# Brief: WiFi mobile robot development platform

**Who needs it**
- University labs and system integrators. They write their own software for indoor patrol and remote presence, add their own equipment, and need a complete, dependable base.

**Volume and money**
- 100 a year.
- Sells near $4,500. Parts and labour at most $2,200 each; one-off tooling at most $3,000.

**What it does**
- Is driven over the site's 802.11b/g network or patrols alone.
- Sends zoomed video from floor level to 60° above the horizon ahead, and 120° to either side, without turning the robot. Carries two-way sound.
- Notices people, and detects obstacles ahead and at its front corners, including glass and soft furniture.
- Knows its position in rooms where the furniture moves.
- Shows its status and takes simple commands from a person standing beside it.

**Targets**
- Payload: 15 kg, centred on a flat top.
- At least 0.5 m/s on the level with payload; climbs 1:12 ramps.
- Turns round in a 700 mm aisle.
- At most 520 mm long, 430 mm wide and 400 mm high, antennas included.
- At most 6.5 kg without payload.
- Two hours' running; recharged within three hours, unattended.
- If power or control fails, it stops within 0.5 m on the level and stays put on a ramp.
- One person can lift it with its payload aboard.

**Must mate with**
- Our existing dock: 24 V, 5 A, two level contact strips centred 77 and 107 mm above the ground, with steel plate between them.

**Environment**
- Dry, heated rooms; hard floors and short carpet.

**Who makes it**
- A small robot firm with its own assembly and electronics benches. Local job shops offer moulding, casting, machining, sheet work, printing, welding and finishing; catalogue distributors supply the rest.

---

## Loads first

With 15 kg aboard, a robot of about 5.9 kg weighs 20.9 × 9.81 = 205 N. I take gear and rolling drag as 8 N, an estimate still to be tested. A 1:12 ramp adds 205 × 0.083 = 17 N. I size the wheels for a payload that has slid to an end of the flat top, not only for a centred one.

## Decisions

**1. Two driven wheels and a rear caster.** Car steering fails in the aisle: with a 228 mm wheelbase and 35° of lock, the outer side runs on a radius of 326 + 190 = 516 mm. Four driven wheels would turn on the spot, but two more motors and wheels in place of the caster bring the mass to about 6.6 kg. Two wheels steered by their difference in speed turn the robot about the axle's middle. Its farthest corner is 305 mm away, so it needs 610 mm.

**2. Gearmotors and wheels.** The wheels are 170 mm across. Each has a 12 V brushed gearmotor: 90 rpm free, 2.1 N m peak, 0.7 N m rated.
- Level, laden: 8 N × 0.085 m / 2 = 0.34 N m a wheel. Speed is 90 × (1 − 0.34/2.1) = 75 rpm, or 0.67 m/s; near the 10.4 V cut-off it is about 0.55 m/s.
- Ramp, laden: 25 N × 0.085 / 2 = 1.06 N m. That is half the peak but above the rating, so heat limits the length of a climb.

**3. A bearing outside each wheel.** With the payload at the deck's front edge, a wheel carries 84 N, 34 mm from the gearhead's face. The gearhead's bush should not take that alone. A turned 7075 axle slides over the motor shaft and runs in a 626 bearing beyond the wheel, which takes about 84 × 34/50 = 57 N. The strap that holds the bearing has slotted feet, and its housing is tightened last, so the bearing follows the axle. The drive ends at 187.5 mm from the centre line, just inside the side panels.

**4. Packs beside the caster.** Camera, localizer, logic and laden driving take about 10 + 5.5 + 9.7 = 25 W. One 12 V, 3.8 Ah nickel-metal hydride pack holds 46 Wh, or 1.8 hours; two give 3.6. Placed behind the caster they would stretch the robot to about 531 mm, so they lie on either side of it. The mass centre is then an estimated 65 mm behind the axle and 124 mm high.

**5. Braking below the tipping point.** Unladen, the caster lifts when 2T/0.085 × 0.124 = 5.9 × 9.81 × 0.065, so at T = 1.3 N m a wheel. The driver therefore allows 1.0 N m backward. Two normally closed relays brake the motors when power or control is lost: first through resistors, at 1.2 N m from full speed, then by a short circuit. Spring brakes would hold better, but add mass and cost to both drives.

**6. A folded aluminium shell.** Moulds for panels this size would cost many times the tooling budget. Steel of the same thickness is nearly three times as heavy, which breaks the mass limit. The skins are 1.2 mm 5052. The lid is 2 mm: 150 N across its 206 mm span gives 7,725 N mm over 83 mm³, or 93 MPa against a yield of 193. At 1.2 mm it would be 257.

**7. Camera on the slope, payload behind it.** The lid has a level deck, 220 × 156 mm, and a 20° slope in front. A bought pan-tilt-zoom camera and a touch screen sit on the slope, which leaves the deck to the payload and turns the screen towards a standing person. The camera stands on its own shelf, so the lid does not carry it. A camera of our own would need optics and tooling that 100 a year cannot pay for.

**8. Antennas from low shelves.** The 200 mm whips would reach 452 mm from the deck. They stand on brackets at 157.5 mm, rise through slots at the rear corners, and end at 357.5 mm.

**9. Two kinds of range sensor.** Sonar sees glass; infrared sees soft cloth that swallows sound. Three sonars and seven rangers look through a many-sided nose. Two motion sensors sit on the shoulders. Furniture moves but ceilings do not, so the localizer looks up at landmarks through the deck.

**10. Docking.** Two bronze leaves press the strips with 2.8 N each over 5 mm. A magnet between them holds the dock's steel plate with about 12 N, against 5.6 N from the leaves. Each pack has its own 2.1 A charger with a 2.5 hour limit. Chargers and electronics draw 2 × 1.5 + 0.8 = 3.8 A of the dock's 5 A.

**11. Lifting.** Two sheet handles sit on the shoulders. Each is sized for 205 × 1.5 / 2 = 154 N. The highest stress, in the window's corners, is estimated at 140 MPa and is still to be tested.

## How the pieces are made at 100 a year

- Panels, brackets, straps, shelves and handles: laser-cut and bent 5052, with flat faces and open bends except in the handles' rolled grips. Pressed-in nuts serve where no hand reaches.
- Axles, bearing housings, handle nuts and contact sleeves: turned from bar.
- Wheel cores, dock block, ranger holders, nose skid and service cover: PA12 powder printing, which needs no mould and allows slots and channels.
- Dock contacts: laser-cut and formed from 0.5 mm phosphor bronze. Foam pads: laser-cut.
- Lamp lenses: printed in translucent green PETG.
- Power, driver, controller and lamp boards: made to our layout.
- Bought: gearmotors, encoders, bearings, tyres, caster, packs, camera, screen, localizer, sensors, radio, antennas, loudspeaker, microphone, magnet, switch.

## Leads

- Power runs from the packs to the power board, out to the main switch and back, then to the driver board and motors. Motor leads pass through grommets in the electronics deck.
- Encoder leads are clipped outside the wheels.
- The lid's leads meet in one connector, reached through the open tail.

## Assembly and service

1. Build the drives on the floor pan; fit riser, caster and nose skid.
2. Fit power board, packs and straps, then the antenna brackets.
3. Fit the electronics deck with its boards, then the camera on its shelf.
4. Add the nose with its sensors, the tail wall with its dock contacts, and the sides with their motion sensors and handles.
5. Lower the lid over the camera and screw it down.
6. Through the tail, fit the camera's antennas and join the connector.
7. Close the tail cover; screw on the whips.

To change a pack, take off the tail cover, part the lid's connector, take off the camera's antennas and the lid, unplug the pack, and undo two screws from below.

## Check against the brief

- **Size:** met as drawn; 463 × 385 × 358 mm over contacts, screw heads and antennas, against 520 × 430 × 400.
- **Mass:** to be weighed; 5.9 kg by estimate, but the spring brakes, the payload frame and the localizer's plate and extension lead asked for below are not in it, and may add 0.6 kg at most.
- **Aisle:** met, 610 mm of the 700.
- **Payload:** the weight is met when centred, the flat top missed. At the deck's rear edge, 15 kg may sit only about 45 mm off the centre line before the robot tips. A closed box in the middle would cover the localizer's eye and foul the camera's two antennas, so the robot must come with an open frame, above the antennas' tips at 341 mm but within the 400 mm allowed, whose stops keep the payload in the middle; the tipping sums must be redone for the raised load. A box on the frame still hides the ceiling, so the localizer then moves to the top of the box. For this the robot comes with a plate to screw it to and a metre of sleeved extension lead, which comes up through the hole that the localizer leaves in the deck.
- **Speed:** 0.67 m/s at 12 V, about 0.55 m/s near cut-off; to be tested, since drag is estimated.
- **Ramp:** torque is sufficient going forwards, but 1.06 N m is above the motors' 0.7 N m rating. How long a climb they stand must be worked out and tested, and the buyer asked how long the ramps are; if the motors fall short, both drives need stronger ones. In reverse the 1.0 N m limit is just below the 1.06 N m needed, so a laden robot must climb nose first, which the buyer has still to accept.
- **Stop on the level:** estimated 0.26 m laden; to be tested.
- **Stay put on a ramp without power:** missed when laden. The slope pulls with 17 N against 8 N of drag, and the robot creeps at an estimated 0.11 m/s. Unladen the pull is 4.8 N and it should stand; to be tested. Before release both drives need spring brakes after all, closing half a second after the short circuit, when the robot only creeps, so that the caster stays down. Each must hold 0.9 N m at the wheel, since on a robot stopped slantwise the weight behind the axle puts up to 0.6 of the pull on one wheel: 17 × 0.6 × 0.085 = 0.87 N m. Where they sit, and what holds them open for the second after power fails, must still be worked out.
- **Running time:** met by calculation, 3.6 hours before converter losses, against two.
- **Recharge:** time met by calculation; with a fifth more for losses, 3.8 Ah × 1.2 / 2.1 A = 2.2 hours, inside the chargers' limit. Docking unattended is to be tested.
- **View:** met without a payload; the camera tilts from 65° below the horizon to 70° above it ahead, against 60°, and turns 135° to each side, against 120°. The robot's own nose hides about the first 0.2 m of floor ahead. A tall payload as wide as the deck, if it stood on the deck itself, would hide everything beyond about 121°, and so half the picture at 120°. The payload frame must lift it out of the picture: at 341 mm it is 54 mm above the lens, and whether that is enough, and where the legs may stand, must still be checked. Because the camera leans with the slope, the picture tilts by 20° when it looks straight sideways.
- **Floors:** it isn't shown that 8 N of drag covers short carpet. Drag must be measured there, and speed, ramp torque and running time worked out again from it.
- **Network, sound, screen:** met by bought units: an 802.11b/g module, a microphone and a 1 W loudspeaker that plug into the camera, and a 3.5 inch touch screen. The camera's own WiFi must be ordered to the same standard.
- **People, obstacles and position:** to be tested; left in the deck under a boxed payload, the localizer would miss its landmarks, so there it rides on top of the box.
- **Lifting:** to be tested, as above.
- **Dock:** met; the leaves are centred 77 and 107 mm above the ground.
- **Cost and tooling:** not costed; both must be, against $2,200 and $3,000, before release. Folded sheet, printed nylon and the bought camera serve them.

Two more trade-offs come from having no wheel under the nose. A push of 5.9 × 9.81 × 65/157 = 24 N on the front edge tips the unladen robot. The relay brake's 1.2 N m also comes within about 0.1 N m of lifting the unladen robot's caster. In both cases a hollow nylon skid under the nose catches the robot after it has leaned about 6°. The skid hangs 16 mm off the floor, because at the foot of a ramp the ground rises 144/12 = 12 mm beneath it. The model still lacks the spring brakes, the payload frame and the localizer's plate and extension lead.

design.py (build123d, millimetres) builds the pieces and their assembly, and ends with product, the parts list, where each made piece names the folder of its shop programs. Its other words: bodies: what moves as one, the first standing still; joins: how the copies of a body hold; joints: a tree, each at 0 in the pose drawn; rolls: how it runs on the floor; cables: drawn only; order: each copy with the way it comes from, and how far; show: about six seconds of the product at work; along: threaded on before the wire is fixed; carries: the load of its use; yearly: how many are made in a year; spec: the ratings, loads, sizes and flows of such a product; drives: what moves each axis; tools: tool points with their payload. Part 1 of 3:

FILE: design.py
"""A WiFi patrol robot on two driven wheels and a caster, with a pan-tilt-zoom camera.

The nose points to -y. side = 1 is the robot's left (+x), side = -1 its right.
"""
from collections import namedtuple
from math import acos, cos, degrees, radians, sin, tan

from build123d import *


# ---------------------------------------------------------------- sizes

SIDES, HAND, NUMBER = (-1, 1), {-1: "Right", 1: "Left"}, {-1: 1, 1: 2}
SKIN, SHEET, PLATE, LID_T, FLOOR_T = 1.2, 1.5, 2, 2, 2.5  # orange panels; inner brackets; handles and what carries the wheels; lid; floor
CLEAR = {2: 2.4, 2.5: 2.9, 3: 3.4, 4: 4.5}  # clearance holes
SLIP = 0.02  # off a journal that is pushed into its bearing by hand
CLINCH_HOLE = {3: 4.2, 4: 5.4}
PILOT = {2.9: 2.3}  # for thread-forming screws

# Shell
HALF_WIDTH = 190
NOSE_X, NOSE_Y = 106, -200
CHEEK_X, CHEEK_Y = 160, -178
CORNER_Y, WAIST_Y = -144, 97
TAIL_X, TAIL_Y = 123, 236
TAIL_WALL_X, TAIL_WALL_Y = 112, TAIL_Y - SKIN  # the wall stands in under the sides' rear facets and the cover's flange
DECK_X, DECK_FRONT, DECK_REAR = 110, -8, 148
HEM_Z, CREASE_Z, TAIL_Z, BROW_Z, DECK_Z = 62, 152, 169, 182, 252
LAP_X, LAP_TOP, LAP_FRONT, LAP_REAR = HALF_WIDTH - SKIN, 150, -114, 84  # nose and tail lap inside the skirts
TAB_Z = HEM_Z - 2 * SKIN
FLOOR_Z = TAB_Z + SKIN + FLOOR_T
FLOOR_GAP, FLOOR_SCREW_IN = 3.5, 10
SKIRT_NOTCH = [(-138, HEM_Z), (-138, 94), (-122, 102), (-122, CREASE_Z)]
SKIRT_FRONT_SCREW, SKIRT_REAR_SCREWS = (-127, 83), [(91, 128), (91, 68)]

# On a shoulder: y, and the distance up from the crease
VENT_W, VENT_LOW, VENT_PITCH = 4.5, 21, 15
VENT_REAR, VENT_REAR_STEP, VENT_FRONT, VENT_FRONT_STEP = 77, 5, -66, 31.5
SHOULDER_FRONT_SCREW, SHOULDER_REAR_SCREW = (-146, 18.5), (114, 66)
PORT_AT, PORT_SIZE = (-48, 81), (21, 12)
SPARE_HOLES = [((99, 56), 4.5), ((-34, 56), 4.5), ((-30, 87.5), 3.4), ((-66, 87.5), 3.4), ((-47, 71), 3)]
MOTION_AT, MOTION_TURN, MOTION_SCREWS, MOTION_DOME, MOTION_POST = (-105, 51), 25, 49, 23, 3
HANDLE_AT, HANDLE_SCREWS, HANDLE_LENGTH, HANDLE_WINDOW, HANDLE_CORNER, WINDOW_CORNER = (59, 115), 132, 150, 92, 8, 12
HANDLE_HEEL, HANDLE_TOE, HANDLE_LEAN, HANDLE_RISE, HANDLE_ROLL, HANDLE_SWEEP, HANDLE_GRIP, HANDLE_LIP = -13.5, 9, 27, 26, 18, 75, 37, 3.5
BOSS_D, BOSS_H, BOSS_ROUND = 12, 5, 3.5
BOSS_KEY_D, BOSS_FLATS, BOSS_KEY_H, KEY_PLAY = 8, 6, 1.8, 0.2  # a spigot with two flats keeps it from turning in the handle's foot

# On the deck: x, y; on the slope: x, and the distance up from the brow
DECK_SIDE_SCREWS, DECK_REAR_SCREW = [(103, 5), (103, 124)], (51, 139)
SLOPE_SIDE_SCREWS, SLOPE_FRONT_SCREW = [(130, 103), (148.5, 38)], (61, 8)
DECK_HOLES = [(83, 97), (62, 79), (103, 79), (83, 55), (62, 37.5), (103, 37.5)]
ANTENNA_SLOT_AT, ANTENNA_SLOT = (36, 28), (29, 16)
LOCALIZER_Y, LOCALIZER_EYE, LOCALIZER_SCREWS, LOCALIZER_HOLE = 73, 10, 45, 31
SCREEN_S, SCREEN_WINDOW, SCREEN_X, SCREEN_BODY, SCREEN_SCREWS = 61, (73, 56), 4.5, (122, 74, 12), 143
BUTTON_X, BUTTON_D, PILOT_LAMP_X = 53, 22, -49
MICROPHONE_AT = (-58.5, 22)
LAMP_AT, LAMP_D, LAMP_SCREWS, LAMP_FLANGE, LAMP_BOARD, LAMP_LEAD = (83, 165), 17, 24, 2, (32, 18), (0, -5)

# On the nose: along a face from its middle, z
SONAR_Z, SONAR_CANS, SONAR_D, SONAR_SCREWS, SONAR_POST = 158, 22, 16, 46, 8
RANGER_SCREWS, RANGER_WINDOW, RANGER_POST, RANGER_EAR, RANGER_BODY = 37, (30, 9), 10, 1.5, (29.5, 13)
HOLDER_POST_D, HOLDER_WEB, HOLDER_DEPTH, HOLDER_PLAY = 6.5, 2, 19, 0.15
RANGER_X, RANGER_Z, RANGER_MIDDLE_Z, RANGER_SIDE = 87, 91.5, 83, (-128, 124)
NOSE_HOLES, CORNER_HOLES, BROW_GAP, BROW_LUG = [(-69, 127), (0, 102), (69, 127)], (101, 134), 3.5, 34

# Tail: on its cover x and the distance down from the deck
WHIP_AT, WHIP_SHELF_Z, WHIP_SLOT = (148, 156), 156, (36, 15.5)
UPRIGHT_X, UPRIGHT_Y = 160, (103, 123)
SWITCH_AT, SWITCH_HOLE = (37, 39), (30, 22)
SERVICE_AT, SERVICE_SIZE, SERVICE_SCREWS, SERVICE_WALL, SERVICE_SUNK = (-27, 42), (64, 36, 4), 46, 2, 1
TAIL_SCREW_X, TAIL_SCREW_Z = (-90, 0, 90), 161
HAUNCH_HOLES_AT = 66

# Dock contacts: x along the tail wall from the centre line, z out from the wall
DOCK_Z, DOCK_BLOCK, DOCK_BLOCK_X, DOCK_SCREWS, COLLAR_D, COLLAR_L, LUG_T = 92, (88, 46, 3.5), -14, 62, 10, 6, 0.8
SLEEVE_D, SLEEVE_L, SLEEVE_BORE, SLEEVE_HEAD, SLEEVE_CHAMFER, SLEEVE_PRESS = 6, 12, 3.2, (10, 1.5), 0.3, 0.1  # it ends 1 beyond its collar
CONTACT_PITCH, CONTACT_W, CONTACT_T, CONTACT_KNEE, CONTACT_ARM, CONTACT_RISE, CONTACT_STROKE = 30, 10, 0.5, 6, 42, 28, 5  # 2.8 N each when docked
CONTACT_HEEL, CONTACT_TOE, CONTACT_PLAY, TOE_LAP, TOE_GAP = 5, 5, 0.5, 4, 0.3
GUARD_T, GUARD_FLAT, GUARD_END, GUARD_ROUND, ANVIL_SUNK, ANVIL_X = 2.5, 22, 11, 5, 3, (-1, 3)  # a leaf lands on its anvil after 6.5 mm, and would take a set after 11
BUFFER_D, BUFFER_SKIN, MAGNET = 15, 0.8, (12, 4)  # holds with about 12 N on the dock's steel plate
CONTACT_X = -CONTACT_KNEE - CONTACT_ARM * cos(radians(CONTACT_RISE))  # the crests lie on the centre line, above and below the buffer
CONTACT_SEAT = DOCK_BLOCK[2] + SLEEVE_HEAD[1]
CREST = CONTACT_T + CONTACT_ARM * sin(radians(CONTACT_RISE))
BUFFER_TOP = CONTACT_SEAT + CREST - CONTACT_STROKE
TOE_DROP = CONTACT_STROKE + GUARD_T + TOE_GAP
TOE_END = TOE_DROP / tan(radians(CONTACT_RISE)) + CONTACT_TOE

# Drive: distances from the robot's centre line along the axle
WHEEL_D, TYRE_W, RIM_D, WHEEL_X, AXLE_Y, TREAD_BLOCKS = 170, 30, 146, 156, -43, 28
AXLE_Z = WHEEL_D / 2
MOTOR_FACE, MOTOR_RISE, MOTOR_PCD, MOTOR_LENGTH, MOTOR_SHAFT = 122, 7, 31, 56, 21  # 37 mm gearhead
AXLE_START, SET_SCREW_X, WEB_X, WEB_T, HUB_PCD, AXLE_END = 129, 136, 151, 5, 26, 185
STRAP_X, STRAP_HALF, HOUSING_PCD, WHEEL_BEARING = 175, 106, 32, (6, 19, 6)  # bearing 626
WELL_X, WELL_HALF = 130, 87
CASTER_Y, CASTER_HEIGHT, CASTER_TRAIL, CASTER_D, CASTER_HOLES, RISER_X = 185, 75, 18, 50, 38, 39
SKID_Y, SKID_GAP, SKID_SIZE, SKID_FLANGE, SKID_SCREWS, SKID_WALL, SKID_SOLE = -181, 16, (34, 28), (70, 3.5), 54, 3, 8  # its gap clears the foot of a 1:12 ramp

# Inside
PAD_T, PAD_FITTED, STRAP_PLAY = 4, 2.7, 0.8  # foam under the straps
PACK_AT, PACK, PACK_SCREWS = (94, 150), (86, 68, 35), 107  # ten 4/3A cells, far back to keep the caster down
TRAY_X, TRAY_Y, TRAY_Z, TRAY_LEG_X = 115, (-172, 24), 122, 90  # electronics deck
SHELF_X, SHELF_Y, SHELF_SCREWS_Y = 56, (-86, 9), (-76, -6)
GROMMET_X, GROMMET_HOLE, GROMMET_BORE = 44.5, 14, 11  # a motor's plug passes through
LOOM_Y, LOOM_PLUG, LOOM_X = 126, (22, 25, 8), 58  # the lid's leads meet in one connector
BOARD_T, STANDOFF_H, BOARD_EDGE = 1.6, 8, 4
POWER_AT, POWER_BOARD, POWER_MIDDLE_POSTS = (0, 92), (106, 110), [(-12, 51), (-13, 11)]
BRIDGE_Y, BRIDGE_HALF = -12, 32  # on the driver board; the brake lies behind the bridges
DRIVER_AT, DRIVER_BOARD = (0, AXLE_Y - BRIDGE_Y), (68, 2 * (BRIDGE_HALF - BRIDGE_Y))
CONTROL_AT, CONTROL_BOARD = (0, -134), (150, 62)
RADIO_AT, RADIO_BOARD = (93, -40), (38, 60)
SPEAKER_AT, SPEAKER_FRAME = (-93, -40), (40, 40)
POWER_SOCKETS = {"right pack": (-46.5, 35), "left pack": (46.5, 35), "switch": (0, 41), "dock": (36, 48.5), "driver": (0, 11), "camera": (-35, -50), "control": (29, -50)}
DRIVER_SOCKETS = {"supply": (0, BRIDGE_Y + 26), "right motor": (-28, BRIDGE_Y), "left motor": (28, BRIDGE_Y), "control": (0, BRIDGE_Y - 27)}
CONTROL_SOCKETS = {
    **{f"ranger {k + 1}": (x, -26) for k, x in enumerate((-62, -38, -25, 0, 25, 38, 62))},
    **{f"sonar {k + 1}": (x, -16) for k, x in enumerate((-52, 0, 52))},
    "right motion": (-68, -4), "left motion": (68, -4), "right encoder": (-67, 8), "left encoder": (67, 8),
    "lid": (-50, 26), "driver": (-14, 26), "supply": (12, 26), "radio": (44, 26),
}

# Camera: z = 0 is the top of its base, on the pan axis, which stands square to the slope
CAMERA_S, CAMERA_PROUD = 154, 4
PAN, TILT = -38, 55
PAN_RANGE, TILT_RANGE = (-135, 135), (-45, 90)
BASE_R, BASE_REAR, BASE_CORNER, BASE_ROUND, BASE_H, FOOT_T = 49, 45, 30, 14, 41, 2
BACK_X, BACK_Y, BACK_TOP = 46, 54, -10
OPENING = (47.5, 45, 31)
WINDOW_ARC, WINDOW_Z, WINDOW_T = 75, (-29, -10), 1
RESET_HOLES = [(-31, 24), (-28, 28), (-32, 28)]
CAMERA_FEET, FOOT_THREAD = [(0, -41), (-39, 22), (39, 22)], 7
JACKS, JACK_DEPTH = {"microphone": (-12, 3.6), "supply": (0, 6), "speaker": (12, 3.6)}, 8  # x and bore
AERIAL_X, AERIAL_Z, AERIAL_REACH, AERIAL_KNEE, AERIAL_LENGTH, AERIAL_TURNS, AERIAL_D = 37, -25, 24.3, 69, 99, (-29, 3), (9, 8.4)
SOCKET_HEX, SOCKET_END, SOCKET_GRIP, SOCKET_NUT_D = 3, 9, 3, 8.4  # RP-SMA, 1/4-36
TURRET_R, TURRET_GAP, DOME_H, SADDLE_Z, ARM_X, ARM_TOP, COVER_T = 36.5, 0.5, 13, 10.5, 28, 67, 1.8
TILT_Y, TILT_Z = 5, 51.5
YOKE_FLARE = [(TURRET_R, TURRET_GAP), (41, 22), (43.7, 42), (44.7, 55), (45, ARM_TOP)]
ARM_FRONT = [(-26, TURRET_GAP), (-17, 11), (-14, 23), (-17.5, 42), (-17, 56), (-9, ARM_TOP)]
ARM_BACK = [(21, ARM_TOP), (28.5, 50), (28.5, 27), (22, TURRET_GAP)]
ARM_COVER = [(-9, 6), (16, 6), (25.5, 29), (25.5, 50), (19.5, 64.5), (-8, 64.5), (-14.5, 55), (-15, 42), (-11, 21)]
HEAD_X, CHEEK_T, HEAD_FACE, HEAD_CROWN, CHEEK_TAPER = 23.5, 4, -30, 0.95, 0.87
LENS_D, LENS_CONE, LENS_SUNK, LENS_LENGTH = 24.5, 33, 3, 12
SPINDLE_D, SPINDLE_L, SPINDLE_PLAY = 15, 6, 0.1

# ---------------------------------------------------------------- datum planes

FLIP = Rot(180, 0, 0)
ON_END = (Align.CENTER, Align.CENTER, Align.MIN)


def level(z, up=1):
    return Plane((0, 0, z), x_dir=(1, 0, 0), z_dir=(0, 0, up))


def facing(x, y, z, at):
    """The plane with that normal, at that distance from the origin."""
    return Plane(Vector(x, y, z) * at, z_dir=(x, y, z))


def wall(a, b, side=1):
    """The upright outside face between two corners of the plan's left half, or its twin; its origin lies under its middle."""
    a, b = (Vector(side * x, y) for x, y in (a, b)[::side])
    return Plane((a + b) / 2, x_dir=b - a, z_dir=(b - a).cross(Vector(0, 0, 1)))


def meet(a, b, c):
    """The point that three planes share."""
    p, q, r = a.z_dir, b.z_dir, c.z_dir
    return (q.cross(r) * p.dot(a.origin) + r.cross(p) * q.dot(b.origin) + p.cross(q) * r.dot(c.origin)) / p.dot(q.cross(r))


def on(plane, u, v, turn=0):
    return plane.location * Pos(u, v) * Rot(0, 0, turn)


def pair(place, apart):
    return [place * Pos(s * apart / 2, 0) for s in SIDES]


def four(place, x, y):
    return [place * Pos(i * x / 2, j * y / 2) for i in SIDES for j in SIDES]


def ring(place, d, count, start=0):
    return [place * Rot(0, 0, start + 360 * k / count) * Pos(d / 2, 0) for k in range(count)]


def behind(seats, grip):
    """The far side of what a screw goes through."""
    return [seat * Pos(0, 0, -grip) * FLIP for seat in seats]


PLAN = [(NOSE_X, NOSE_Y), (CHEEK_X, CHEEK_Y), (LAP_X, CORNER_Y), (LAP_X, WAIST_Y + 1.5), (TAIL_WALL_X, TAIL_WALL_Y)]
FRONT, REAR = wall((-NOSE_X, NOSE_Y), PLAN[0]), wall(PLAN[-1], (-TAIL_WALL_X, TAIL_WALL_Y))
CHEEK, CORNER, LAP, HAUNCH = ({s: wall(a, b, s) for s in SIDES} for a, b in zip(PLAN, PLAN[1:]))
SKIRT = {s: Plane((s * HALF_WIDTH, 0, 0), x_dir=(0, s, 0), z_dir=(s, 0, 0)) for s in SIDES}
SHOULDER = {s: Plane((s * HALF_WIDTH, 0, CREASE_Z), x_dir=(0, s, 0), z_dir=(s * (DECK_Z - CREASE_Z), 0, HALF_WIDTH - DECK_X)) for s in SIDES}
DECK, FLOOR, TRAY, UNDERSIDE = level(DECK_Z), level(FLOOR_Z), level(TRAY_Z), level(TAB_Z, -1)
SLOPE = Plane((0, NOSE_Y, BROW_Z), x_dir=(1, 0, 0), z_dir=(0, BROW_Z - DECK_Z, DECK_FRONT - NOSE_Y))
TAIL = Plane((0, DECK_REAR, DECK_Z), x_dir=(1, 0, 0), z_dir=(0, DECK_Z - TAIL_Z, TAIL_Y - DECK_REAR))
UNDER_DECK, UNDER_SLOPE = DECK.offset(-LID_T), SLOPE.offset(-LID_T)
WAIST, TAIL_TIP = Vector(HALF_WIDTH, WAIST_Y, CREASE_Z), Vector(TAIL_X, TAIL_Y, TAIL_Z)
QUARTER = Plane(WAIST, z_dir=(TAIL_TIP - WAIST).cross(Vector(DECK_X, DECK_REAR, DECK_Z) - WAIST))  # the left three-cornered facet
DRIVE = {s: Plane((0, AXLE_Y, AXLE_Z), x_dir=(0, s, 0), z_dir=(s, 0, 0)).location for s in SIDES}  # z outward, y up
AXLE_RISE = AXLE_Z - FLOOR_Z

CAMERA = on(SLOPE, 0, CAMERA_S) * Pos(0, 0, CAMERA_PROUD)
YOKE = CAMERA * Rot(0, 0, PAN)
HEAD = YOKE * Pos(0, TILT_Y, TILT_Z) * Rot(-TILT, 0, 0)
OUTWARD = {s: Plane((0, 0, 0), x_dir=(0, s, 0), z_dir=(s, 0, 0)).location for s in SIDES}
SHELF = Plane(CAMERA * Pos(0, 0, -BASE_H - FOOT_T))

# ---------------------------------------------------------------- places of units and screws


def on_side(planes, side, y, v, turn=0):
    return on(planes[side], side * y, v, side * turn)


def twins(plane, *spots):
    return [on(plane, s * x, y) for x, y in spots for s in SIDES]


def under_wall(face, *along):
    return [on(face, u, TAB_Z) * Pos(0, 0, -FLOOR_SCREW_IN) * Rot(90, 0, 0) for u in along]


def corners_of(place, size):
    return four(place, size[0] - 2 * BOARD_EDGE, size[1] - 2 * BOARD_EDGE)


LID_SIDE = {s: [on(DECK, s * x, y) for x, y in DECK_SIDE_SCREWS] + [on(SLOPE, s * x, v) for x, v in SLOPE_SIDE_SCREWS] for s in SIDES}
LID_FRONT, LID_REAR = twins(SLOPE, SLOPE_FRONT_SCREW), twins(DECK, DECK_REAR_SCREW)
LID_SEATS = LID_SIDE[-1] + LID_SIDE[1] + LID_FRONT + LID_REAR
SIDE_FRONT = {s: [on_side(SKIRT, s, *SKIRT_FRONT_SCREW), on_side(SHOULDER, s, *SHOULDER_FRONT_SCREW)] for s in SIDES}
SIDE_REAR = {s: [on_side(SKIRT, s, *at) for at in SKIRT_REAR_SCREWS] for s in SIDES}
WHIP_SEAT = {s: on_side(SHOULDER, s, *SHOULDER_REAR_SCREW) for s in SIDES}
UPRIGHT_SEAT = {s: Pos(s * (UPRIGHT_X - 9), sum(UPRIGHT_Y) / 2, FLOOR_Z - FLOOR_T) * FLIP for s in SIDES}
NOSE_FLOOR = [(FRONT, under_wall(FRONT, -55, 55)), *((CHEEK[s], under_wall(CHEEK[s], 0)) for s in SIDES)]
TAIL_FLOOR = [(REAR, under_wall(REAR, -80, 80)), *((HAUNCH[s], under_wall(HAUNCH[s], -50 * s, 58 * s)) for s in SIDES)]
NOSE_FLOOR_SEATS, TAIL_FLOOR_SEATS = ([seat for _, seats in rows for seat in seats] for rows in (NOSE_FLOOR, TAIL_FLOOR))
TAIL_SEATS = [on(REAR.offset(SKIN), x, TAIL_SCREW_Z) for x in TAIL_SCREW_X]

SONARS = [on(face, 0, SONAR_Z) for face in (CHEEK[-1], FRONT, CHEEK[1])]
RANGER_ROWS = {s: [on(FRONT, s * RANGER_X, RANGER_Z, -90 * s), on(CHEEK[s], 0, RANGER_Z, -90 * s), on_side(SKIRT, s, *RANGER_SIDE, -90) * Pos(0, 0, -SKIN)] for s in SIDES}
RANGERS = [*RANGER_ROWS[-1][::-1], on(FRONT, 0, RANGER_MIDDLE_Z, 180), *RANGER_ROWS[1]]
SONAR_SEATS = [seat for place in SONARS for seat in pair(place, SONAR_SCREWS)]
RANGER_SEATS = [seat for place in RANGERS for seat in pair(place, RANGER_SCREWS)]
MOTION = {s: on_side(SHOULDER, s, *MOTION_AT, MOTION_TURN) for s in SIDES}
HANDLES = {s: on_side(SHOULDER, s, *HANDLE_AT) for s in SIDES}
WHIPS = {s: Pos(s * WHIP_AT[0], WHIP_AT[1], WHIP_SHELF_Z + SHEET) for s in SIDES}
LAMPS = twins(SLOPE, LAMP_AT)
LAMP_SEATS = [seat for place in LAMPS for seat in pair(place, LAMP_SCREWS)]
LOCALIZER, SCREEN, MICROPHONE = on(DECK, 0, LOCALIZER_Y), on(SLOPE, SCREEN_X, SCREEN_S), on(SLOPE, *MICROPHONE_AT)
LOCALIZER_SEATS, SCREEN_SEATS = four(LOCALIZER, LOCALIZER_SCREWS, LOCALIZER_SCREWS), pair(SCREEN, SCREEN_SCREWS)
SWITCH, SERVICE = on(TAIL, *SWITCH_AT, -90), on(TAIL, *SERVICE_AT)
DOCK = on(REAR, 0, DOCK_Z)
DOCK_SEATS = pair(DOCK * Pos(DOCK_BLOCK_X, 0), DOCK_SCREWS)
CONTACTS = [DOCK * Pos(CONTACT_X, s * CONTACT_PITCH / 2, CONTACT_SEAT) for s in SIDES]

ON_FOOT = Pos(0, PLATE - AXLE_RISE) * Rot(-90, 0, 0)  # from a drive's frame onto the feet of its brackets
BRACKET_FEET = four(Pos(0, 0, MOTOR_FACE - 17) * ON_FOOT, 52, 16)
STRAP_FEET = pair(Pos(0, 0, STRAP_X - 9) * ON_FOOT, 2 * STRAP_HALF - 18)
MOTOR_SEATS = ring(Pos(0, MOTOR_RISE, MOTOR_FACE + PLATE), MOTOR_PCD, 6)
HUB_SEATS = ring(Pos(0, 0, WEB_X + WEB_T), HUB_PCD, 4, 45)
HOUSING_SEATS = ring(Pos(0, 0, STRAP_X + PLATE), HOUSING_PCD, 4, 45)
CASTER = Pos(0, CASTER_Y, CASTER_HEIGHT)
CASTER_SEATS = four(CASTER * Pos(0, 0, -2) * FLIP, CASTER_HOLES, CASTER_HOLES)
RISER_SEATS = four(Pos(0, CASTER_Y, FLOOR_Z + PLATE), 2 * RISER_X + 20, 36)
NOSE_SKID = Pos(0, SKID_Y, FLOOR_Z - FLOOR_T) * FLIP
SKID_SEATS = pair(NOSE_SKID, SKID_SCREWS)
PACKS = [place * Rot(0, 0, 90) for place in twins(FLOOR, PACK_AT)]
PACK_SEATS = [seat for place in PACKS for seat in pair(place * Pos(0, 0, -FLOOR_T) * FLIP, PACK_SCREWS)]
TRAY_SEATS = twins(FLOOR.offset(SHEET), (TRAY_LEG_X, TRAY_Y[0] - 8), (TRAY_LEG_X, TRAY_Y[1] + 8))
SHELF_SEATS = twins(TRAY.offset(SHEET), *((SHELF_X + 8, y) for y in SHELF_SCREWS_Y))
GROMMETS = twins(TRAY, (GROMMET_X, AXLE_Y))
POWER = on(FLOOR.offset(STANDOFF_H - FLOOR_T), *POWER_AT)
DRIVER, CONTROL, RADIO = (on(TRAY.offset(STANDOFF_H - SHEET), *at) for at in (DRIVER_AT, CONTROL_AT, RADIO_AT))
SPEAKER = on(TRAY, *SPEAKER_AT)
CLIP_SIZE, CLIP_EYE, EYE_SIZE = (10, 12, 6.2), 3.3, (7, 3.2)
STRAP_CLIPS = {s: [Plane((s * (STRAP_X + PLATE), y, 80), x_dir=(0, -1, 0), z_dir=(s, 0, 0)).location for y in (-82, -112)] for s in SIDES}
LOOM_CLIPS = {s: [on(UNDER_SLOPE, s * LOOM_X, 192, 90) * FLIP, on(UNDER_DECK, s * LOOM_X, 58, 90) * FLIP] for s in SIDES}
MICROPHONE_CLIP, SCREEN_CLIP = (on(UNDER_SLOPE, *spot, 90) * FLIP for spot in ((-84, 54), (-LOOM_X, 132)))
LOOM = on(UNDER_DECK, 0, LOOM_Y)
POWER_POSTS = corners_of(POWER, POWER_BOARD) + [POWER * Pos(*spot) for spot in POWER_MIDDLE_POSTS]
CONTROL_MIDDLE_POSTS = [CONTROL * Pos(x, y) for x, y in ((30, CONTROL_BOARD[1] / 2 - BOARD_EDGE), (-12, BOARD_EDGE - CONTROL_BOARD[1] / 2))]
DRIVER_POSTS = corners_of(DRIVER, DRIVER_BOARD) + pair(DRIVER * Pos(0, BRIDGE_Y + BRIDGE_HALF - BOARD_EDGE), DRIVER_BOARD[0] - 2 * BOARD_EDGE)
TRAY_POSTS = DRIVER_POSTS + corners_of(CONTROL, CONTROL_BOARD) + CONTROL_MIDDLE_POSTS + corners_of(RADIO, RADIO_BOARD)
SPEAKER_SEATS = corners_of(SPEAKER * Pos(0, 0, 2), SPEAKER_FRAME)[::3]

AERIAL_SOCKETS = [Pos(s * AERIAL_X, BACK_Y, AERIAL_Z) * Rot(0, turn, 0) * Rot(-90, 0, 0) for s, turn in zip(SIDES, AERIAL_TURNS)]  # on the base
AERIAL_ROOTS = [CAMERA * socket for socket in AERIAL_SOCKETS]
AERIAL_JOINT = Pos(0, 0, AERIAL_REACH) * Rot(AERIAL_KNEE, 0, 0)

# ---------------------------------------------------------------- ways of building

Flat = namedtuple("Flat", "plane corners parent corner_r", defaults=(None, 0))


def bounded(plane, *limits):
    """The corners of the part of a plane that lies within other planes, which are given in turn."""
    return [meet(plane, a, b) for a, b in zip(limits, limits[1:] + limits[:1])]


def tab(plane, root, parent, at, width, beyond=6):
    """A lug in plane, bent off the flat number parent that lies in root, and carrying a screw at the given point."""
    along = plane.z_dir.cross(root.z_dir).normalized()
    foot = meet(plane, root, Plane(at, z_dir=along))
    out = at - foot - plane.z_dir * (at - foot).dot(plane.z_dir)
    tip = foot + out + out.normalized() * beyond
    return Flat(plane, [p + along * (k * width / 2) for p, k in ((foot, -1), (foot, 1), (tip, 1), (tip, -1))], parent, 3)


def folded(t, flats, r=None):
    """Sheet of thickness t, bent with the inside radius r. Each flat is given on one face of the sheet, to its sharp corners; the metal lies behind."""
    r = r or t
    setbacks, bends = [{} for _ in flats], []
    for child, flat in enumerate(flats):
        if flat.parent is not None:
            root = flats[flat.parent].plane
            angle = acos(root.z_dir.dot(flat.plane.z_dir))
            inward = sum(root.to_local_coords(p).Z for p in flat.corners) < 0
            edges = []
            for k, other in ((flat.parent, flat.plane), (child, root)):
                near = [abs(other.to_local_coords(p).Z) < 1e-4 for p in flats[k].corners]
                edges.append(next(i for i in range(len(near)) if near[i - 1] and near[i]))
                setbacks[k][edges[-1]] = (r + t * inward) * tan(angle / 2)
            bends.append((flat.parent, child, edges, angle, inward))
    outlines = []
    for flat, back in zip(flats, setbacks):
        p, normal = flat.corners, flat.plane.z_dir
        hand = 1 if sum(p[i - 1].cross(p[i]).dot(normal) for i in range(len(p))) > 0 else -1
        outlines.append(bounded(flat.plane, *(Plane(p[i], z_dir=normal.cross(p[i] - p[i - 1]) * hand).offset(back.get(i, 0)) for i in range(len(p)))))
    solids = []
    for flat, outline, back in zip(flats, outlines, setbacks):
        face = Face(Wire.make_polygon(outline))
        free = [p for i, p in enumerate(outline) if i not in back and (i + 1) % len(outline) not in back]
        if flat.corner_r and free:
            face = face.fillet_2d(flat.corner_r, [v for v in face.vertices() if any((Vector(v) - p).length < 1e-4 for p in free)])
        solids.append(Solid.extrude(face, flat.plane.z_dir * -t))
    for parent, child, (i, j), angle, inward in bends:
        normal = flats[parent].plane.z_dir
        along = normal.cross(flats[child].plane.z_dir).normalized()
        start = outlines[parent][i]
        spans = [sorted((outlines[k][e + n] - start).dot(along) for n in (-1, 0)) for k, e in ((parent, i), (child, j))]
        a, b = start + along * max(s[0] for s in spans), start + along * min(s[1] for s in spans)
        section = Face(Wire.make_polygon([a, b, b - normal * t, a - normal * t]))
        solids.append(Solid.revolve(section, degrees(angle), Axis(a + normal * (-r - t if inward else r), along)))
    return solids[0].fuse(*solids[1:])


def pierce(seats, d, reach=5):
    with Locations(*seats):
        Cylinder(d / 2, 2 * reach, mode=Mode.SUBTRACT)


def sink(seats, d, depth):
    with Locations(*seats):
        Cylinder(d / 2, depth, align=(Align.CENTER, Align.CENTER, Align.MAX), mode=Mode.SUBTRACT)


def post(d, z0, z1, at=(Pos(),), mode=Mode.ADD):
    with Locations(*(place * Pos(0, 0, z0) for place in at)):
        Cylinder(d / 2, z1 - z0, align=ON_END, mode=mode)


def block(x, y, z, mode=Mode.ADD):
    """A box between the given limits."""
    with Locations((sum(x) / 2, sum(y) / 2, sum(z) / 2)):
        Box(abs(x[1] - x[0]), abs(y[1] - y[0]), abs(z[1] - z[0]), mode=mode)


def about(size):
    return -size / 2, size / 2


def turned(profile):
    """The solid of revolution about z through (radius, z) corners."""
    with BuildPart() as body:
        with BuildSketch(Plane.XZ):
            Polygon(*profile, align=None)
        revolve(axis=Axis.Z)
    return body.part


def d_outline(r, rear, corner):
    """Round in front, square with round corners behind."""
    with BuildSketch() as outline:
        with BuildLine():
            ThreePointArc((-r, 0), (0, -r), (r, 0))
            FilletPolyline((r, 0), (r, rear), (-r, rear), (-r, 0), radius=corner)
        make_face()
    return outline.sketch


# ---------------------------------------------------------------- shell


def make_lid():
    brow = [meet(SLOPE, FRONT, CHEEK[1]), meet(SLOPE, CHEEK[1], CORNER[1]), Vector(DECK_X, DECK_FRONT, DECK_Z)]
    with BuildPart() as lid:
        add(folded(LID_T, [
            Flat(SLOPE, brow + [Vector(-p.X, p.Y, p.Z) for p in brow[::-1]], None, 3),
            Flat(DECK, bounded(DECK, SLOPE, facing(1, 0, 0, DECK_X), facing(0, 1, 0, DECK_REAR), facing(-1, 0, 0, DECK_X)), 0, 2),
        ]))
        with BuildSketch(SLOPE):
            with Locations((0, CAMERA_S)):
                add(d_outline(*OPENING))
            with Locations((0, SCREEN_S)):
                RectangleRounded(*SCREEN_WINDOW, 1)
        with BuildSketch(DECK):
            with Locations(*((s * ANTENNA_SLOT_AT[0], ANTENNA_SLOT_AT[1]) for s in SIDES)):
                SlotOverall(*ANTENNA_SLOT)
        extrude(amount=2 * LID_T, both=True, mode=Mode.SUBTRACT)
        pierce([LOCALIZER * Pos(0, LOCALIZER_EYE)], LOCALIZER_HOLE)
        pierce([on(SLOPE, BUTTON_X, SCREEN_S)], BUTTON_D + 2)
        pierce([on(SLOPE, PILOT_LAMP_X, SCREEN_S), MICROPHONE], 6.4)
        pierce(LAMPS, LAMP_D + 0.5)
        pierce(LID_SEATS + SCREEN_SEATS, CLEAR[3])
        pierce(LOCALIZER_SEATS, CLEAR[2.5])
        pierce(LAMP_SEATS + twins(DECK, *DECK_HOLES), CLEAR[2])
    return lid.part


def make_left_side():
    shoulder, skirt = SHOULDER[1], SKIRT[1]
    peak = meet(shoulder, UNDER_DECK, QUARTER)
    tabs = zip((UNDER_DECK, UNDER_DECK, UNDER_SLOPE, UNDER_SLOPE), behind(LID_SIDE[1], LID_T), (20, 36, 44, 20))
    whip = meet(QUARTER.offset(-SKIN / 2), facing(1, 0, 0, WHIP_AT[0]), facing(0, 1, 0, WHIP_AT[1]))
    with BuildPart() as panel:
        add(folded(SKIN, [
            Flat(shoulder, bounded(shoulder, skirt, CORNER[1].offset(-0.4), UNDER_SLOPE, UNDER_DECK, QUARTER)),
            Flat(skirt, [Vector(HALF_WIDTH, y, z) for y, z in SKIRT_NOTCH + [(WAIST_Y, CREASE_Z), (WAIST_Y, HEM_Z)]], 0, 2),
            Flat(QUARTER, [WAIST, peak, TAIL_TIP], 0, 1),
            *(tab(plane, shoulder, 0, seat.position, width) for plane, seat, width in tabs),
        ]))
        with BuildSketch(shoulder):
            for k in range(4):
                rear, front = VENT_REAR + k * VENT_REAR_STEP, VENT_FRONT + k * VENT_FRONT_STEP
                with Locations(((rear + front) / 2, VENT_LOW + k * VENT_PITCH)):
                    SlotOverall(rear - front + 2, VENT_W)
            with Locations(PORT_AT):
                SlotOverall(*PORT_SIZE)
        with BuildSketch(Plane(whip, x_dir=QUARTER.z_dir.cross(Vector(0, 0, 1)), z_dir=QUARTER.z_dir)):
            SlotOverall(*WHIP_SLOT, rotation=90)
        extrude(amount=2 * SKIN, both=True, mode=Mode.SUBTRACT)
        for at, d in SPARE_HOLES:
            pierce([on(shoulder, *at)], d)
        pierce([MOTION[1]], MOTION_DOME + 0.6)
        pierce(pair(MOTION[1], MOTION_SCREWS), CLEAR[2.5])
        pierce(pair(HANDLES[1], HANDLE_SCREWS), CLEAR[4], 2)
        pierce([*SIDE_FRONT[1], *SIDE_REAR[1], WHIP_SEAT[1]], CLEAR[3])
        pierce(LID_SIDE[1], CLINCH_HOLE[3], 3.5)
    return panel.part


def make_right_side():
    with BuildPart() as panel:
        add(make_left_side())
        mirror(about=Plane.YZ, mode=Mode.REPLACE)
    return panel.part


def make_nose():
    flats = [Flat(FRONT, bounded(FRONT, UNDERSIDE, CHEEK[1], UNDER_SLOPE, CHEEK[-1]))]
    flats += [tab(UNDER_SLOPE, FRONT, 0, seat.position, BROW_LUG) for seat in behind(LID_FRONT, LID_T)]
    flats += [tab(UNDERSIDE, FRONT, 0, seat.position, 30) for seat in NOSE_FLOOR[0][1]]
    for s, (_, [floor_seat]) in zip(SIDES, NOSE_FLOOR[1:]):
        cheek, inside = len(flats), SHOULDER[s].offset(-SKIN)
        flats += [
            Flat(CHEEK[s], bounded(CHEEK[s], UNDERSIDE, FRONT, UNDER_SLOPE.offset(-0.4), CORNER[s]), 0),
            Flat(CORNER[s], bounded(CORNER[s], level(HEM_Z), CHEEK[s], inside, LAP[s]), cheek),
            Flat(LAP[s], bounded(LAP[s], level(HEM_Z), CORNER[s], level(LAP_TOP), facing(0, 1, 0, LAP_FRONT)), cheek + 1, 3),
            tab(inside, CORNER[s], cheek + 1, behind(SIDE_FRONT[s], SKIN)[1].position, 14),
            tab(UNDERSIDE, CHEEK[s], cheek, floor_seat.position, 24),
        ]
    with BuildPart() as nose:
        add(folded(SKIN, flats))
        with BuildSketch(*map(Plane, SONARS)):
            SlotOverall(SONAR_CANS + SONAR_D + 0.6, SONAR_D + 0.6)
        with BuildSketch(*map(Plane, RANGERS)):
            RectangleRounded(*RANGER_WINDOW, 1)
        extrude(amount=2 * SKIN, both=True, mode=Mode.SUBTRACT)
        block(about(2 * SLOPE_FRONT_SCREW[0] - BROW_LUG), (NOSE_Y, NOSE_Y + SKIN), (BROW_Z - LID_T - BROW_GAP, BROW_Z), Mode.SUBTRACT)
        pierce(SONAR_SEATS, CLEAR[2])
        pierce([on(FRONT, *at) for at in NOSE_HOLES] + [on(CORNER[s], 0, z) for s in SIDES for z in CORNER_HOLES], CLEAR[2])
        pierce(RANGER_SEATS + NOSE_FLOOR_SEATS, CLEAR[3], 2)
        pierce(LID_FRONT + SIDE_FRONT[-1] + SIDE_FRONT[1], CLINCH_HOLE[3], 3.5)
    return nose.part


def make_tail_wall():
    flats = [Flat(REAR, bounded(REAR, UNDERSIDE, HAUNCH[1], level(TAIL_Z - 1.5), HAUNCH[-1]))]
    flats += [tab(UNDERSIDE, REAR, 0, seat.position, 30) for seat in TAIL_FLOOR[0][1]]
    for s, (_, seats) in zip(SIDES, TAIL_FLOOR[1:]):
        haunch = len(flats)
        top = Plane((0, WAIST_Y, CREASE_Z - 1.2), z_dir=(0, CREASE_Z - TAIL_Z, TAIL_Y - WAIST_Y))
        flats += [
            Flat(HAUNCH[s], bounded(HAUNCH[s], UNDERSIDE, REAR, top, LAP[s]), 0),
            Flat(LAP[s], bounded(LAP[s], level(HEM_Z), HAUNCH[s], level(LAP_TOP), facing(0, 1, 0, LAP_REAR)), haunch, 3),
            *(tab(UNDERSIDE, HAUNCH[s], haunch, seat.position, 24) for seat in seats),
        ]
    with BuildPart() as tail:
        add(folded(SKIN, flats))
        pierce(TAIL_FLOOR_SEATS, CLEAR[3], 2)
        pierce([on(HAUNCH[s], s * HAUNCH_HOLES_AT, z) for s in SIDES for z in CORNER_HOLES], CLEAR[2])
        pierce(SIDE_REAR[-1] + SIDE_REAR[1] + DOCK_SEATS + TAIL_SEATS, CLINCH_HOLE[3], 3)
        pierce(CONTACTS, COLLAR_D + 1, 8)
    return tail.part


def make_tail_cover():
    """It goes on last, from behind, and so gives a hand the way to the aerials and the lid's connector."""
    outside = REAR.offset(SKIN)
    edges = [Plane((s * (DECK_X - 1.4), DECK_REAR, 0), z_dir=(s * (TAIL_Y - DECK_REAR), DECK_X - TAIL_X, 0)) for s in SIDES]
    with BuildPart() as cover:
        add(folded(SKIN, [
            Flat(TAIL, bounded(TAIL, UNDER_DECK, edges[0], outside, edges[1])),
            tab(outside, TAIL, 0, Vector(0, TAIL_Y, TAIL_SCREW_Z), 2 * TAIL_WALL_X - 16),
            *(tab(UNDER_DECK, TAIL, 0, seat.position, 60) for seat in behind(LID_REAR, LID_T)),
        ]))
        with BuildSketch(Plane(SWITCH)):
            RectangleRounded(*SWITCH_HOLE, 0.5)
        with BuildSketch(Plane(SERVICE)):
            RectangleRounded(SERVICE_SCREWS - 14, SERVICE_SIZE[1] - 16, 3)
        extrude(amount=2 * SKIN, both=True, mode=Mode.SUBTRACT)
        pierce(TAIL_SEATS, CLEAR[3], 2)
        pierce(LID_REAR + pair(SERVICE, SERVICE_SCREWS), CLINCH_HOLE[3], 3.5)
    return cover.part


def make_service_cover():
    length, width, height = SERVICE_SIZE
    with BuildPart() as cover:
        with BuildSketch():
            RectangleRounded(length, width, 4)
        with BuildSketch(Plane.XY.offset(height)):
            RectangleRounded(length - 4, width - 4, 3)
        loft()
        block(about(SERVICE_SCREWS - 12), about(width - 10), (0, height - SERVICE_WALL), Mode.SUBTRACT)
        sink(pair(Pos(0, 0, height), SERVICE_SCREWS), 6.5, SERVICE_SUNK)
        pierce(pair(Pos(), SERVICE_SCREWS), CLEAR[3], height)
    return cover.part


HANDLE_LEG = Plane(Pos(0, HANDLE_HEEL) * Rot(90 - HANDLE_LEAN, 0, 0))
HANDLE_OUTER = HANDLE_ROLL + PLATE
HANDLE_CENTRE = Vector(0, HANDLE_HEEL + (HANDLE_RISE - HANDLE_OUTER) * tan(radians(HANDLE_LEAN)) + HANDLE_OUTER / cos(radians(HANDLE_LEAN)), HANDLE_RISE - HANDLE_OUTER)
HANDLE_EDGE = Plane(Pos(HANDLE_CENTRE) * Rot(90 - HANDLE_LEAN - HANDLE_SWEEP, 0, 0)).offset(HANDLE_OUTER)  # the straight end that the rolls leave


def boss_key(play=0):
    with BuildSketch() as key:
        Circle((BOSS_KEY_D + play) / 2)
        Rectangle(BOSS_D, BOSS_FLATS + play, mode=Mode.INTERSECT)
    return key.sketch


def make_handle():
    """Along x; y is up the shoulder. Two feet, a leaning leg, and a rolled grip."""
    leg, sole, ends = HANDLE_LEG, level(0, -1), [facing(s, 0, 0, HANDLE_LENGTH / 2) for s in SIDES]
    top = Plane(HANDLE_CENTRE, x_dir=(1, 0, 0), z_dir=leg.y_dir)
    with BuildPart() as handle:
        add(folded(PLATE, [
            Flat(leg, bounded(leg, sole, ends[0], top, ends[1])),
            Flat(sole, bounded(sole, leg, ends[0], facing(0, 1, 0, HANDLE_TOE), ends[1]), 0, 8),
        ]))
        with BuildSketch(top):
            with Locations((0, -HANDLE_ROLL - PLATE / 2)):
                Rectangle(HANDLE_LENGTH, PLATE)
        revolve(axis=Axis(HANDLE_CENTRE, (-1, 0, 0)), revolution_arc=HANDLE_SWEEP)
        with BuildSketch(HANDLE_EDGE):
            Rectangle(HANDLE_LENGTH, HANDLE_LIP, align=(Align.CENTER, Align.MIN))
        extrude(amount=-PLATE)
        with BuildSketch(HANDLE_EDGE):
            with Locations((0, HANDLE_LIP)):
                Rectangle(HANDLE_LENGTH + 2, HANDLE_CORNER, align=(Align.CENTER, Align.MAX))
                RectangleRounded(HANDLE_LENGTH, 3 * HANDLE_CORNER, HANDLE_CORNER, align=(Align.CENTER, Align.MAX), mode=Mode.SUBTRACT)
        extrude(amount=-2 * PLATE, mode=Mode.SUBTRACT)
        with BuildSketch(Plane(top.location * Rot(HANDLE_GRIP - HANDLE_SWEEP, 0, 0) * Rot(90, 0, 0))):
            RectangleRounded(HANDLE_WINDOW, 2 * HANDLE_RISE, WINDOW_CORNER, align=(Align.CENTER, Align.MAX))
        extrude(amount=2 * HANDLE_RISE, both=True, mode=Mode.SUBTRACT)
        block(about(HANDLE_WINDOW), (HANDLE_HEEL, HANDLE_TOE), (0, 2 * PLATE), Mode.SUBTRACT)
        with BuildSketch():
            with Locations(*pair(Pos(), HANDLE_SCREWS)):
                add(boss_key(KEY_PLAY))
        extrude(amount=PLATE, mode=Mode.SUBTRACT)
    return handle.part


def make_handle_boss():
    """A domed nut for M4."""
    with BuildPart() as boss:
        Cylinder(BOSS_D / 2, BOSS_H, align=ON_END)
        fillet(boss.edges().filter_by(GeomType.CIRCLE).sort_by(Axis.Z)[-1], BOSS_ROUND)
        extrude(boss_key(), -BOSS_KEY_H)
        post(4, -BOSS_KEY_H, BOSS_H, mode=Mode.SUBTRACT)
    return boss.part


WHIP_LEG = {s: facing(s, 0, 0, UPRIGHT_X) for s in SIDES}


def make_left_whip_bracket():
    """An upright from the floor to the shoulder, with a shelf for the antenna's socket."""
    pad, leg, shelf, sole = SHOULDER[1].offset(-SKIN), WHIP_LEG[1], level(WHIP_SHELF_Z, -1), level(FLOOR_Z, -1)
    (x, y), (front_y, back_y) = WHIP_AT, UPRIGHT_Y
    front, back = (facing(0, 1, 0, v) for v in UPRIGHT_Y)
    top = Plane(pad.from_local_coords((0, SHOULDER_REAR_SCREW[1] + 7)), z_dir=pad.y_dir)
    root = [(UPRIGHT_X, back_y + 2), (UPRIGHT_X, y - 12), (x + 0.5, y + 9), (x - 9, y + 9), (x - 9, back_y + 2)]
    with BuildPart() as bracket:
        add(folded(SHEET, [
            Flat(leg, bounded(leg, pad, front, sole, back, shelf, facing(0, 1, 0, y - 13), QUARTER.offset(-2 * SKIN - 0.4))),
            Flat(pad, bounded(pad, leg, front, top, QUARTER.offset(-1.9)), 0, 2),
            Flat(shelf, [Vector(*p, WHIP_SHELF_Z) for p in root], 0, 3),
            tab(sole, leg, 0, UPRIGHT_SEAT[1].position + Vector(0, 0, FLOOR_T), back_y - front_y, 5),
        ]))
        pierce([WHIP_SEAT[1], UPRIGHT_SEAT[1]], CLINCH_HOLE[3])
        pierce([WHIPS[1]], 6.5)  # RP-SMA bulkhead socket, 1/4-36
    return bracket.part


def make_right_whip_bracket():
    with BuildPart() as bracket:
        add(make_left_whip_bracket())
        mirror(about=Plane.YZ, mode=Mode.REPLACE)
    return bracket.part


def make_lamp_lens():
    """z = 0 is the lid's underside."""
    with BuildPart() as lens:
        with BuildSketch(Plane.XZ):
            with BuildLine():
                Polyline((0, 7), (0, 0), (LAMP_D / 2, 0), (LAMP_D / 2, 2))
                TangentArc((0, 7), (LAMP_D / 2, 2), tangent=(1, 0))
            make_face()
        revolve(axis=Axis.Z)
        with BuildSketch():
            RectangleRounded(LAMP_BOARD[0], LAMP_D + 3, 5)
        extrude(amount=-LAMP_FLANGE)
        add(turned([(0, -LAMP_FLANGE), (LAMP_D / 2 - 1.2, -LAMP_FLANGE), (LAMP_D / 2 - 1.2, 0), (2.3, 5), (0, 5)]), mode=Mode.SUBTRACT)
        pierce(pair(Pos(), LAMP_SCREWS), CLEAR[2])
    return lens.part


def make_dock_block():
    """Each leaf lies in a channel between ribs as high as the buffer, which take every bump; only its crest stands out."""
    length, width, floor = DOCK_BLOCK
    start, end = (DOCK_BLOCK_X + x for x in about(length))
    lanes, channel = about(CONTACT_PITCH), CONTACT_W + 2 * CONTACT_PLAY
    spots = [Pos(CONTACT_X, y) for y in lanes]
    with BuildPart() as insulator:
        with BuildSketch():
            with Locations((DOCK_BLOCK_X, 0)):
                RectangleRounded(length, width, 4)
        extrude(amount=BUFFER_TOP)
        with BuildSketch(Plane.XZ) as ramps:  # both ends fall away, and shed what the tail swings against
            Polygon((start, 0), (end, 0), (end, GUARD_END), (GUARD_FLAT, BUFFER_TOP), (-GUARD_FLAT, BUFFER_TOP), (start, GUARD_END), align=None)
            fillet(ramps.vertices().group_by(Axis.Y)[-1], GUARD_ROUND)
        extrude(amount=width, both=True, mode=Mode.INTERSECT)
        with BuildSketch(level(floor)):  # wells for the screws
            with Locations((DOCK_BLOCK_X, 0)):
                RectangleRounded(length - 2 * GUARD_T, CONTACT_PITCH - channel - 2 * GUARD_T, 2)
            Circle(BUFFER_D / 2, mode=Mode.SUBTRACT)
        extrude(amount=BUFFER_TOP, mode=Mode.SUBTRACT)
        for y in lanes:
            lane = (y - channel / 2, y + channel / 2)
            block((start + GUARD_T, TOE_END - TOE_LAP), lane, (floor, BUFFER_TOP), Mode.SUBTRACT)
            block((0, TOE_END + 2), lane, (floor, BUFFER_TOP - GUARD_T), Mode.SUBTRACT)  # the toe is caught under a bridge
            block(ANVIL_X, lane, (floor, BUFFER_TOP - ANVIL_SUNK))
        post(COLLAR_D, -COLLAR_L, 0, spots)  # collars keep the live sleeves and terminals off the wall
        post(SLEEVE_D - SLEEVE_PRESS, -COLLAR_L, floor, spots, Mode.SUBTRACT)
        post(MAGNET[0] + 0.3, 0, BUFFER_TOP - BUFFER_SKIN, mode=Mode.SUBTRACT)
        pierce(pair(Pos(DOCK_BLOCK_X, 0), DOCK_SCREWS), CLEAR[3], floor)
    return insulator.part


SLEEVE_PROFILE = [  # lead-in, knurled shank, head
    (SLEEVE_D / 2 - SLEEVE_CHAMFER, -SLEEVE_L), (SLEEVE_D / 2, SLEEVE_CHAMFER - SLEEVE_L), (SLEEVE_D / 2, -SLEEVE_HEAD[1]), (SLEEVE_HEAD[0] / 2, -SLEEVE_HEAD[1]), (SLEEVE_HEAD[0] / 2, 0),
]


def make_contact_sleeve():
    """z = 0 is the leaf's seat. Screw and nut clamp leaf, sleeve and ring terminal metal to metal, with no nylon between them."""
    with BuildPart() as sleeve:
        add(turned([(0, -SLEEVE_L), *SLEEVE_PROFILE, (0, 0)]))
        sink([Pos()], SLEEVE_BORE, SLEEVE_L)
    return sleeve.part


def make_dock_contact():
    rise = radians(CONTACT_RISE)
    foot, toe = level(CONTACT_T), level(CREST - TOE_DROP)
    ramp = Plane((CONTACT_KNEE, 0, CONTACT_T), z_dir=(-sin(rise), 0, cos(rise)))
    fall = Plane((-CONTACT_X, 0, CREST), z_dir=(sin(rise), 0, cos(rise)))
    a, b = (facing(0, s, 0, CONTACT_W / 2) for s in SIDES)
    with BuildPart() as contact:
        add(folded(CONTACT_T, [
            Flat(foot, bounded(foot, ramp, a, facing(-1, 0, 0, CONTACT_HEEL), b), None, 2),
            Flat(ramp, bounded(ramp, foot, a, fall, b), 0),
            Flat(fall, bounded(fall, ramp, a, toe, b), 1),
            Flat(toe, bounded(toe, fall, a, facing(1, 0, 0, TOE_END - CONTACT_X), b), 2, 2),
        ], 2 * CONTACT_T))
        pierce([Pos()], CLEAR[3])
    return contact.part


RANGER_BACK = -SKIN - RANGER_POST - RANGER_EAR


def make_ranger_holder():
    """z = 0 is the outside of the wall. The ranger's ears slide into the slots of two posts, whose rear ends take the screws."""
    posts, web = pair(Pos(), RANGER_SCREWS), RANGER_BODY[1] / 2 + HOLDER_PLAY
    ear = RANGER_BACK + RANGER_EAR
    with BuildPart() as holder:
        with BuildSketch(level(-SKIN)):
            with Locations((0, web)):
                Rectangle(RANGER_SCREWS + HOLDER_POST_D, HOLDER_WEB, align=(Align.CENTER, Align.MIN))
            with Locations(*posts):
                Rectangle(HOLDER_POST_D, web, align=(Align.CENTER, Align.MIN))
        extrude(amount=RANGER_BACK + SKIN - HOLDER_WEB)
        post(HOLDER_POST_D, -HOLDER_DEPTH, -SKIN, posts)
        block(about(2 * RANGER_SCREWS), about(8), (RANGER_BACK - HOLDER_PLAY, ear), Mode.SUBTRACT)
        post(3.2, ear, 0, posts, Mode.SUBTRACT)
        post(PILOT[2.9], -HOLDER_DEPTH, ear, posts, Mode.SUBTRACT)
    return holder.part

# ---------------------------------------------------------------- chassis and drives


def make_floor_pan():
    under, limits = level(FLOOR_Z - FLOOR_T, -1), {}
    wells = {s: facing(s, 0, 0, WELL_X) for s in SIDES}
    for s in SIDES:
        edge = lambda face: face.offset(-FLOOR_GAP)
        limits[s] = [edge(CHEEK[s]), edge(CORNER[s]), edge(LAP[s]), facing(0, 1, 0, AXLE_Y - WELL_HALF), wells[s], facing(0, 1, 0, AXLE_Y + WELL_HALF), edge(LAP[s]), edge(HAUNCH[s])]
    with BuildPart() as pan:
        add(folded(FLOOR_T, [
            Flat(under, bounded(under, FRONT.offset(-FLOOR_GAP), *limits[1], REAR.offset(-FLOOR_GAP), *limits[-1][::-1]), None, 4),
            *(tab(wells[s], under, 0, Vector(s * WELL_X, AXLE_Y, FLOOR_Z + 4), 2 * WELL_HALF - 12) for s in SIDES),
        ]))
        pierce([Pos(0, CASTER_Y, FLOOR_Z)], 70)
        with BuildSketch(FLOOR):  # windows save weight; the front one lets air in, to leave by the shoulders' vents
            with Locations(*((s * PACK_AT[0], PACK_AT[1]) for s in SIDES)):
                RectangleRounded(PACK[1] - 26, PACK[0] - 28, 12)
            with Locations(CONTROL_AT):
                RectangleRounded(110, 64, 20)
        extrude(amount=-FLOOR_T, mode=Mode.SUBTRACT)
        pierce([DRIVE[s] * seat for s in SIDES for seat in BRACKET_FEET + STRAP_FEET] + RISER_SEATS, CLINCH_HOLE[4])
        pierce(NOSE_FLOOR_SEATS + TAIL_FLOOR_SEATS + TRAY_SEATS + SKID_SEATS, CLINCH_HOLE[3])
        pierce(POWER_POSTS, CLINCH_HOLE[3], STANDOFF_H + 1)
        pierce([*UPRIGHT_SEAT.values(), *PACK_SEATS], CLEAR[3])
    return pan.part


def make_motor_bracket():
    face, sole = level(MOTOR_FACE + PLATE), facing(0, -1, 0, AXLE_RISE)
    half = [(34, -AXLE_RISE), (34, 8), (15, 29)]
    with BuildPart() as bracket:
        add(folded(PLATE, [
            Flat(face, [Vector(s * x, y, face.origin.Z) for s in SIDES for x, y in half[::-s]], None, 5),
            tab(sole, face, 0, Vector(0, -AXLE_RISE, MOTOR_FACE - 25), 2 * half[0][0], 8),
        ]))
        pierce([Pos(0, 0, MOTOR_FACE)], 12.2)  # the gearhead's 12 mm boss
        pierce(MOTOR_SEATS, CLEAR[3])
        pierce(BRACKET_FEET, CLEAR[4])
    return bracket.part


def make_bearing_strap():
    face, sole = level(STRAP_X + PLATE), facing(0, -1, 0, AXLE_RISE)
    half = [(STRAP_HALF, -AXLE_RISE), (STRAP_HALF, -2), (22, 21)]
    with BuildPart() as strap:
        add(folded(PLATE, [
            Flat(face, [Vector(s * x, y, face.origin.Z) for s in SIDES for x, y in half[::-s]], None, 5),
            *(tab(sole, face, 0, seat.position, 16, 7) for seat in behind(STRAP_FEET, PLATE)),
        ]))
        pierce([Pos(0, 0, STRAP_X)], 16)
        pierce(HOUSING_SEATS, 4)  # the housing centres itself on the axle, and is screwed tight last
        with BuildSketch(*map(Plane, STRAP_FEET)):  # the strap slides along the axle to meet the housing
            SlotCenterToCenter(1, CLEAR[4], rotation=90)
        extrude(amount=-PLATE, mode=Mode.SUBTRACT)
    return strap.part


JOURNAL_X, JOURNAL_R = STRAP_X - WHEEL_BEARING[2], (WHEEL_BEARING[0] - SLIP) / 2
AXLE_FLANGE, AXLE_DRILL, AXLE_BORE_DEPTH = 6, 5.8, MOTOR_FACE + MOTOR_SHAFT - AXLE_START  # the shaft's tip stops on the flat floor of the bore
AXLE_REAMED = AXLE_BORE_DEPTH - 0.5
AXLE_PROFILE = [  # hub, wheel flange, wheel pilot, shoulder, journal for the bearing and the code wheel
    (7.5, AXLE_START), (8, AXLE_START + 0.5), (8, WEB_X - AXLE_FLANGE), (17.5, WEB_X - AXLE_FLANGE), (18, WEB_X - AXLE_FLANGE + 0.5),
    (18, WEB_X - 0.5), (17.5, WEB_X), (6, WEB_X), (6, WEB_X + WEB_T), (4.5, WEB_X + WEB_T + 1.5), (4.5, JOURNAL_X),
    (JOURNAL_R, JOURNAL_X), (JOURNAL_R, AXLE_END - 0.5), (2.5, AXLE_END),
]
AXLE_SET_SCREW = Pos(0, 7.5, SET_SCREW_X) * Rot(-90, 0, 0)


def make_axle():
    with BuildPart() as axle:
        add(turned([(0, AXLE_START), *AXLE_PROFILE, (0, AXLE_END)]))
        post(AXLE_DRILL, AXLE_START, AXLE_START + AXLE_BORE_DEPTH, mode=Mode.SUBTRACT)
        post(6, AXLE_START, AXLE_START + AXLE_REAMED, mode=Mode.SUBTRACT)
        add(turned([(0, AXLE_START), (3.4, AXLE_START), (0, AXLE_START + 3.4)]), mode=Mode.SUBTRACT)
        sink(HUB_SEATS, 4, WEB_T + AXLE_FLANGE)
        sink([AXLE_SET_SCREW * Pos(0, 0, 0.5)], 4, 8)
    return axle.part


HOUSING_D, HOUSING_T, HOUSING_LIP = 40, 7.5, 16


def make_bearing_housing():
    """z = 0 lies against the strap, which shuts the bearing in."""
    _, seat, width = WHEEL_BEARING
    with BuildPart() as housing:
        post(HOUSING_D, -HOUSING_T, 0)
        post(seat, -width, 0, mode=Mode.SUBTRACT)
        chamfer(housing.faces().sort_by(Axis.Z)[-1].edges(), 0.4)
        post(HOUSING_LIP, -HOUSING_T, 0, mode=Mode.SUBTRACT)
        sink(ring(Pos(), HOUSING_PCD, 4, 45), 3, HOUSING_T)
    return housing.part


def make_wheel_core():
    """z = 0 is the middle of the tread."""
    r, half, web = RIM_D / 2, TYRE_W / 2 - 2, WEB_X - WHEEL_X
    with BuildPart() as core:
        add(turned([
            (6.15, web + WEB_T), (6.15, web + 0.5), (6.6, web), (r - 6, web), (r - 2.5, web - 3), (r - 2.5, -half), (r, -half),
            (r, -3), (r + 1.5, -1.5), (r + 1.5, 1.5), (r, 3),  # the bead that keeps the tyre on
            (r, half), (r - 2.5, half), (r - 2.5, 5), (r - 9, web + 3), (27, web + 3), (20, web + WEB_T),
        ]))
        pierce(ring(Pos(), 92, 6), 34, half)
        pierce(ring(Pos(), HUB_PCD, 4, 45), CLEAR[4], half)
    return core.part
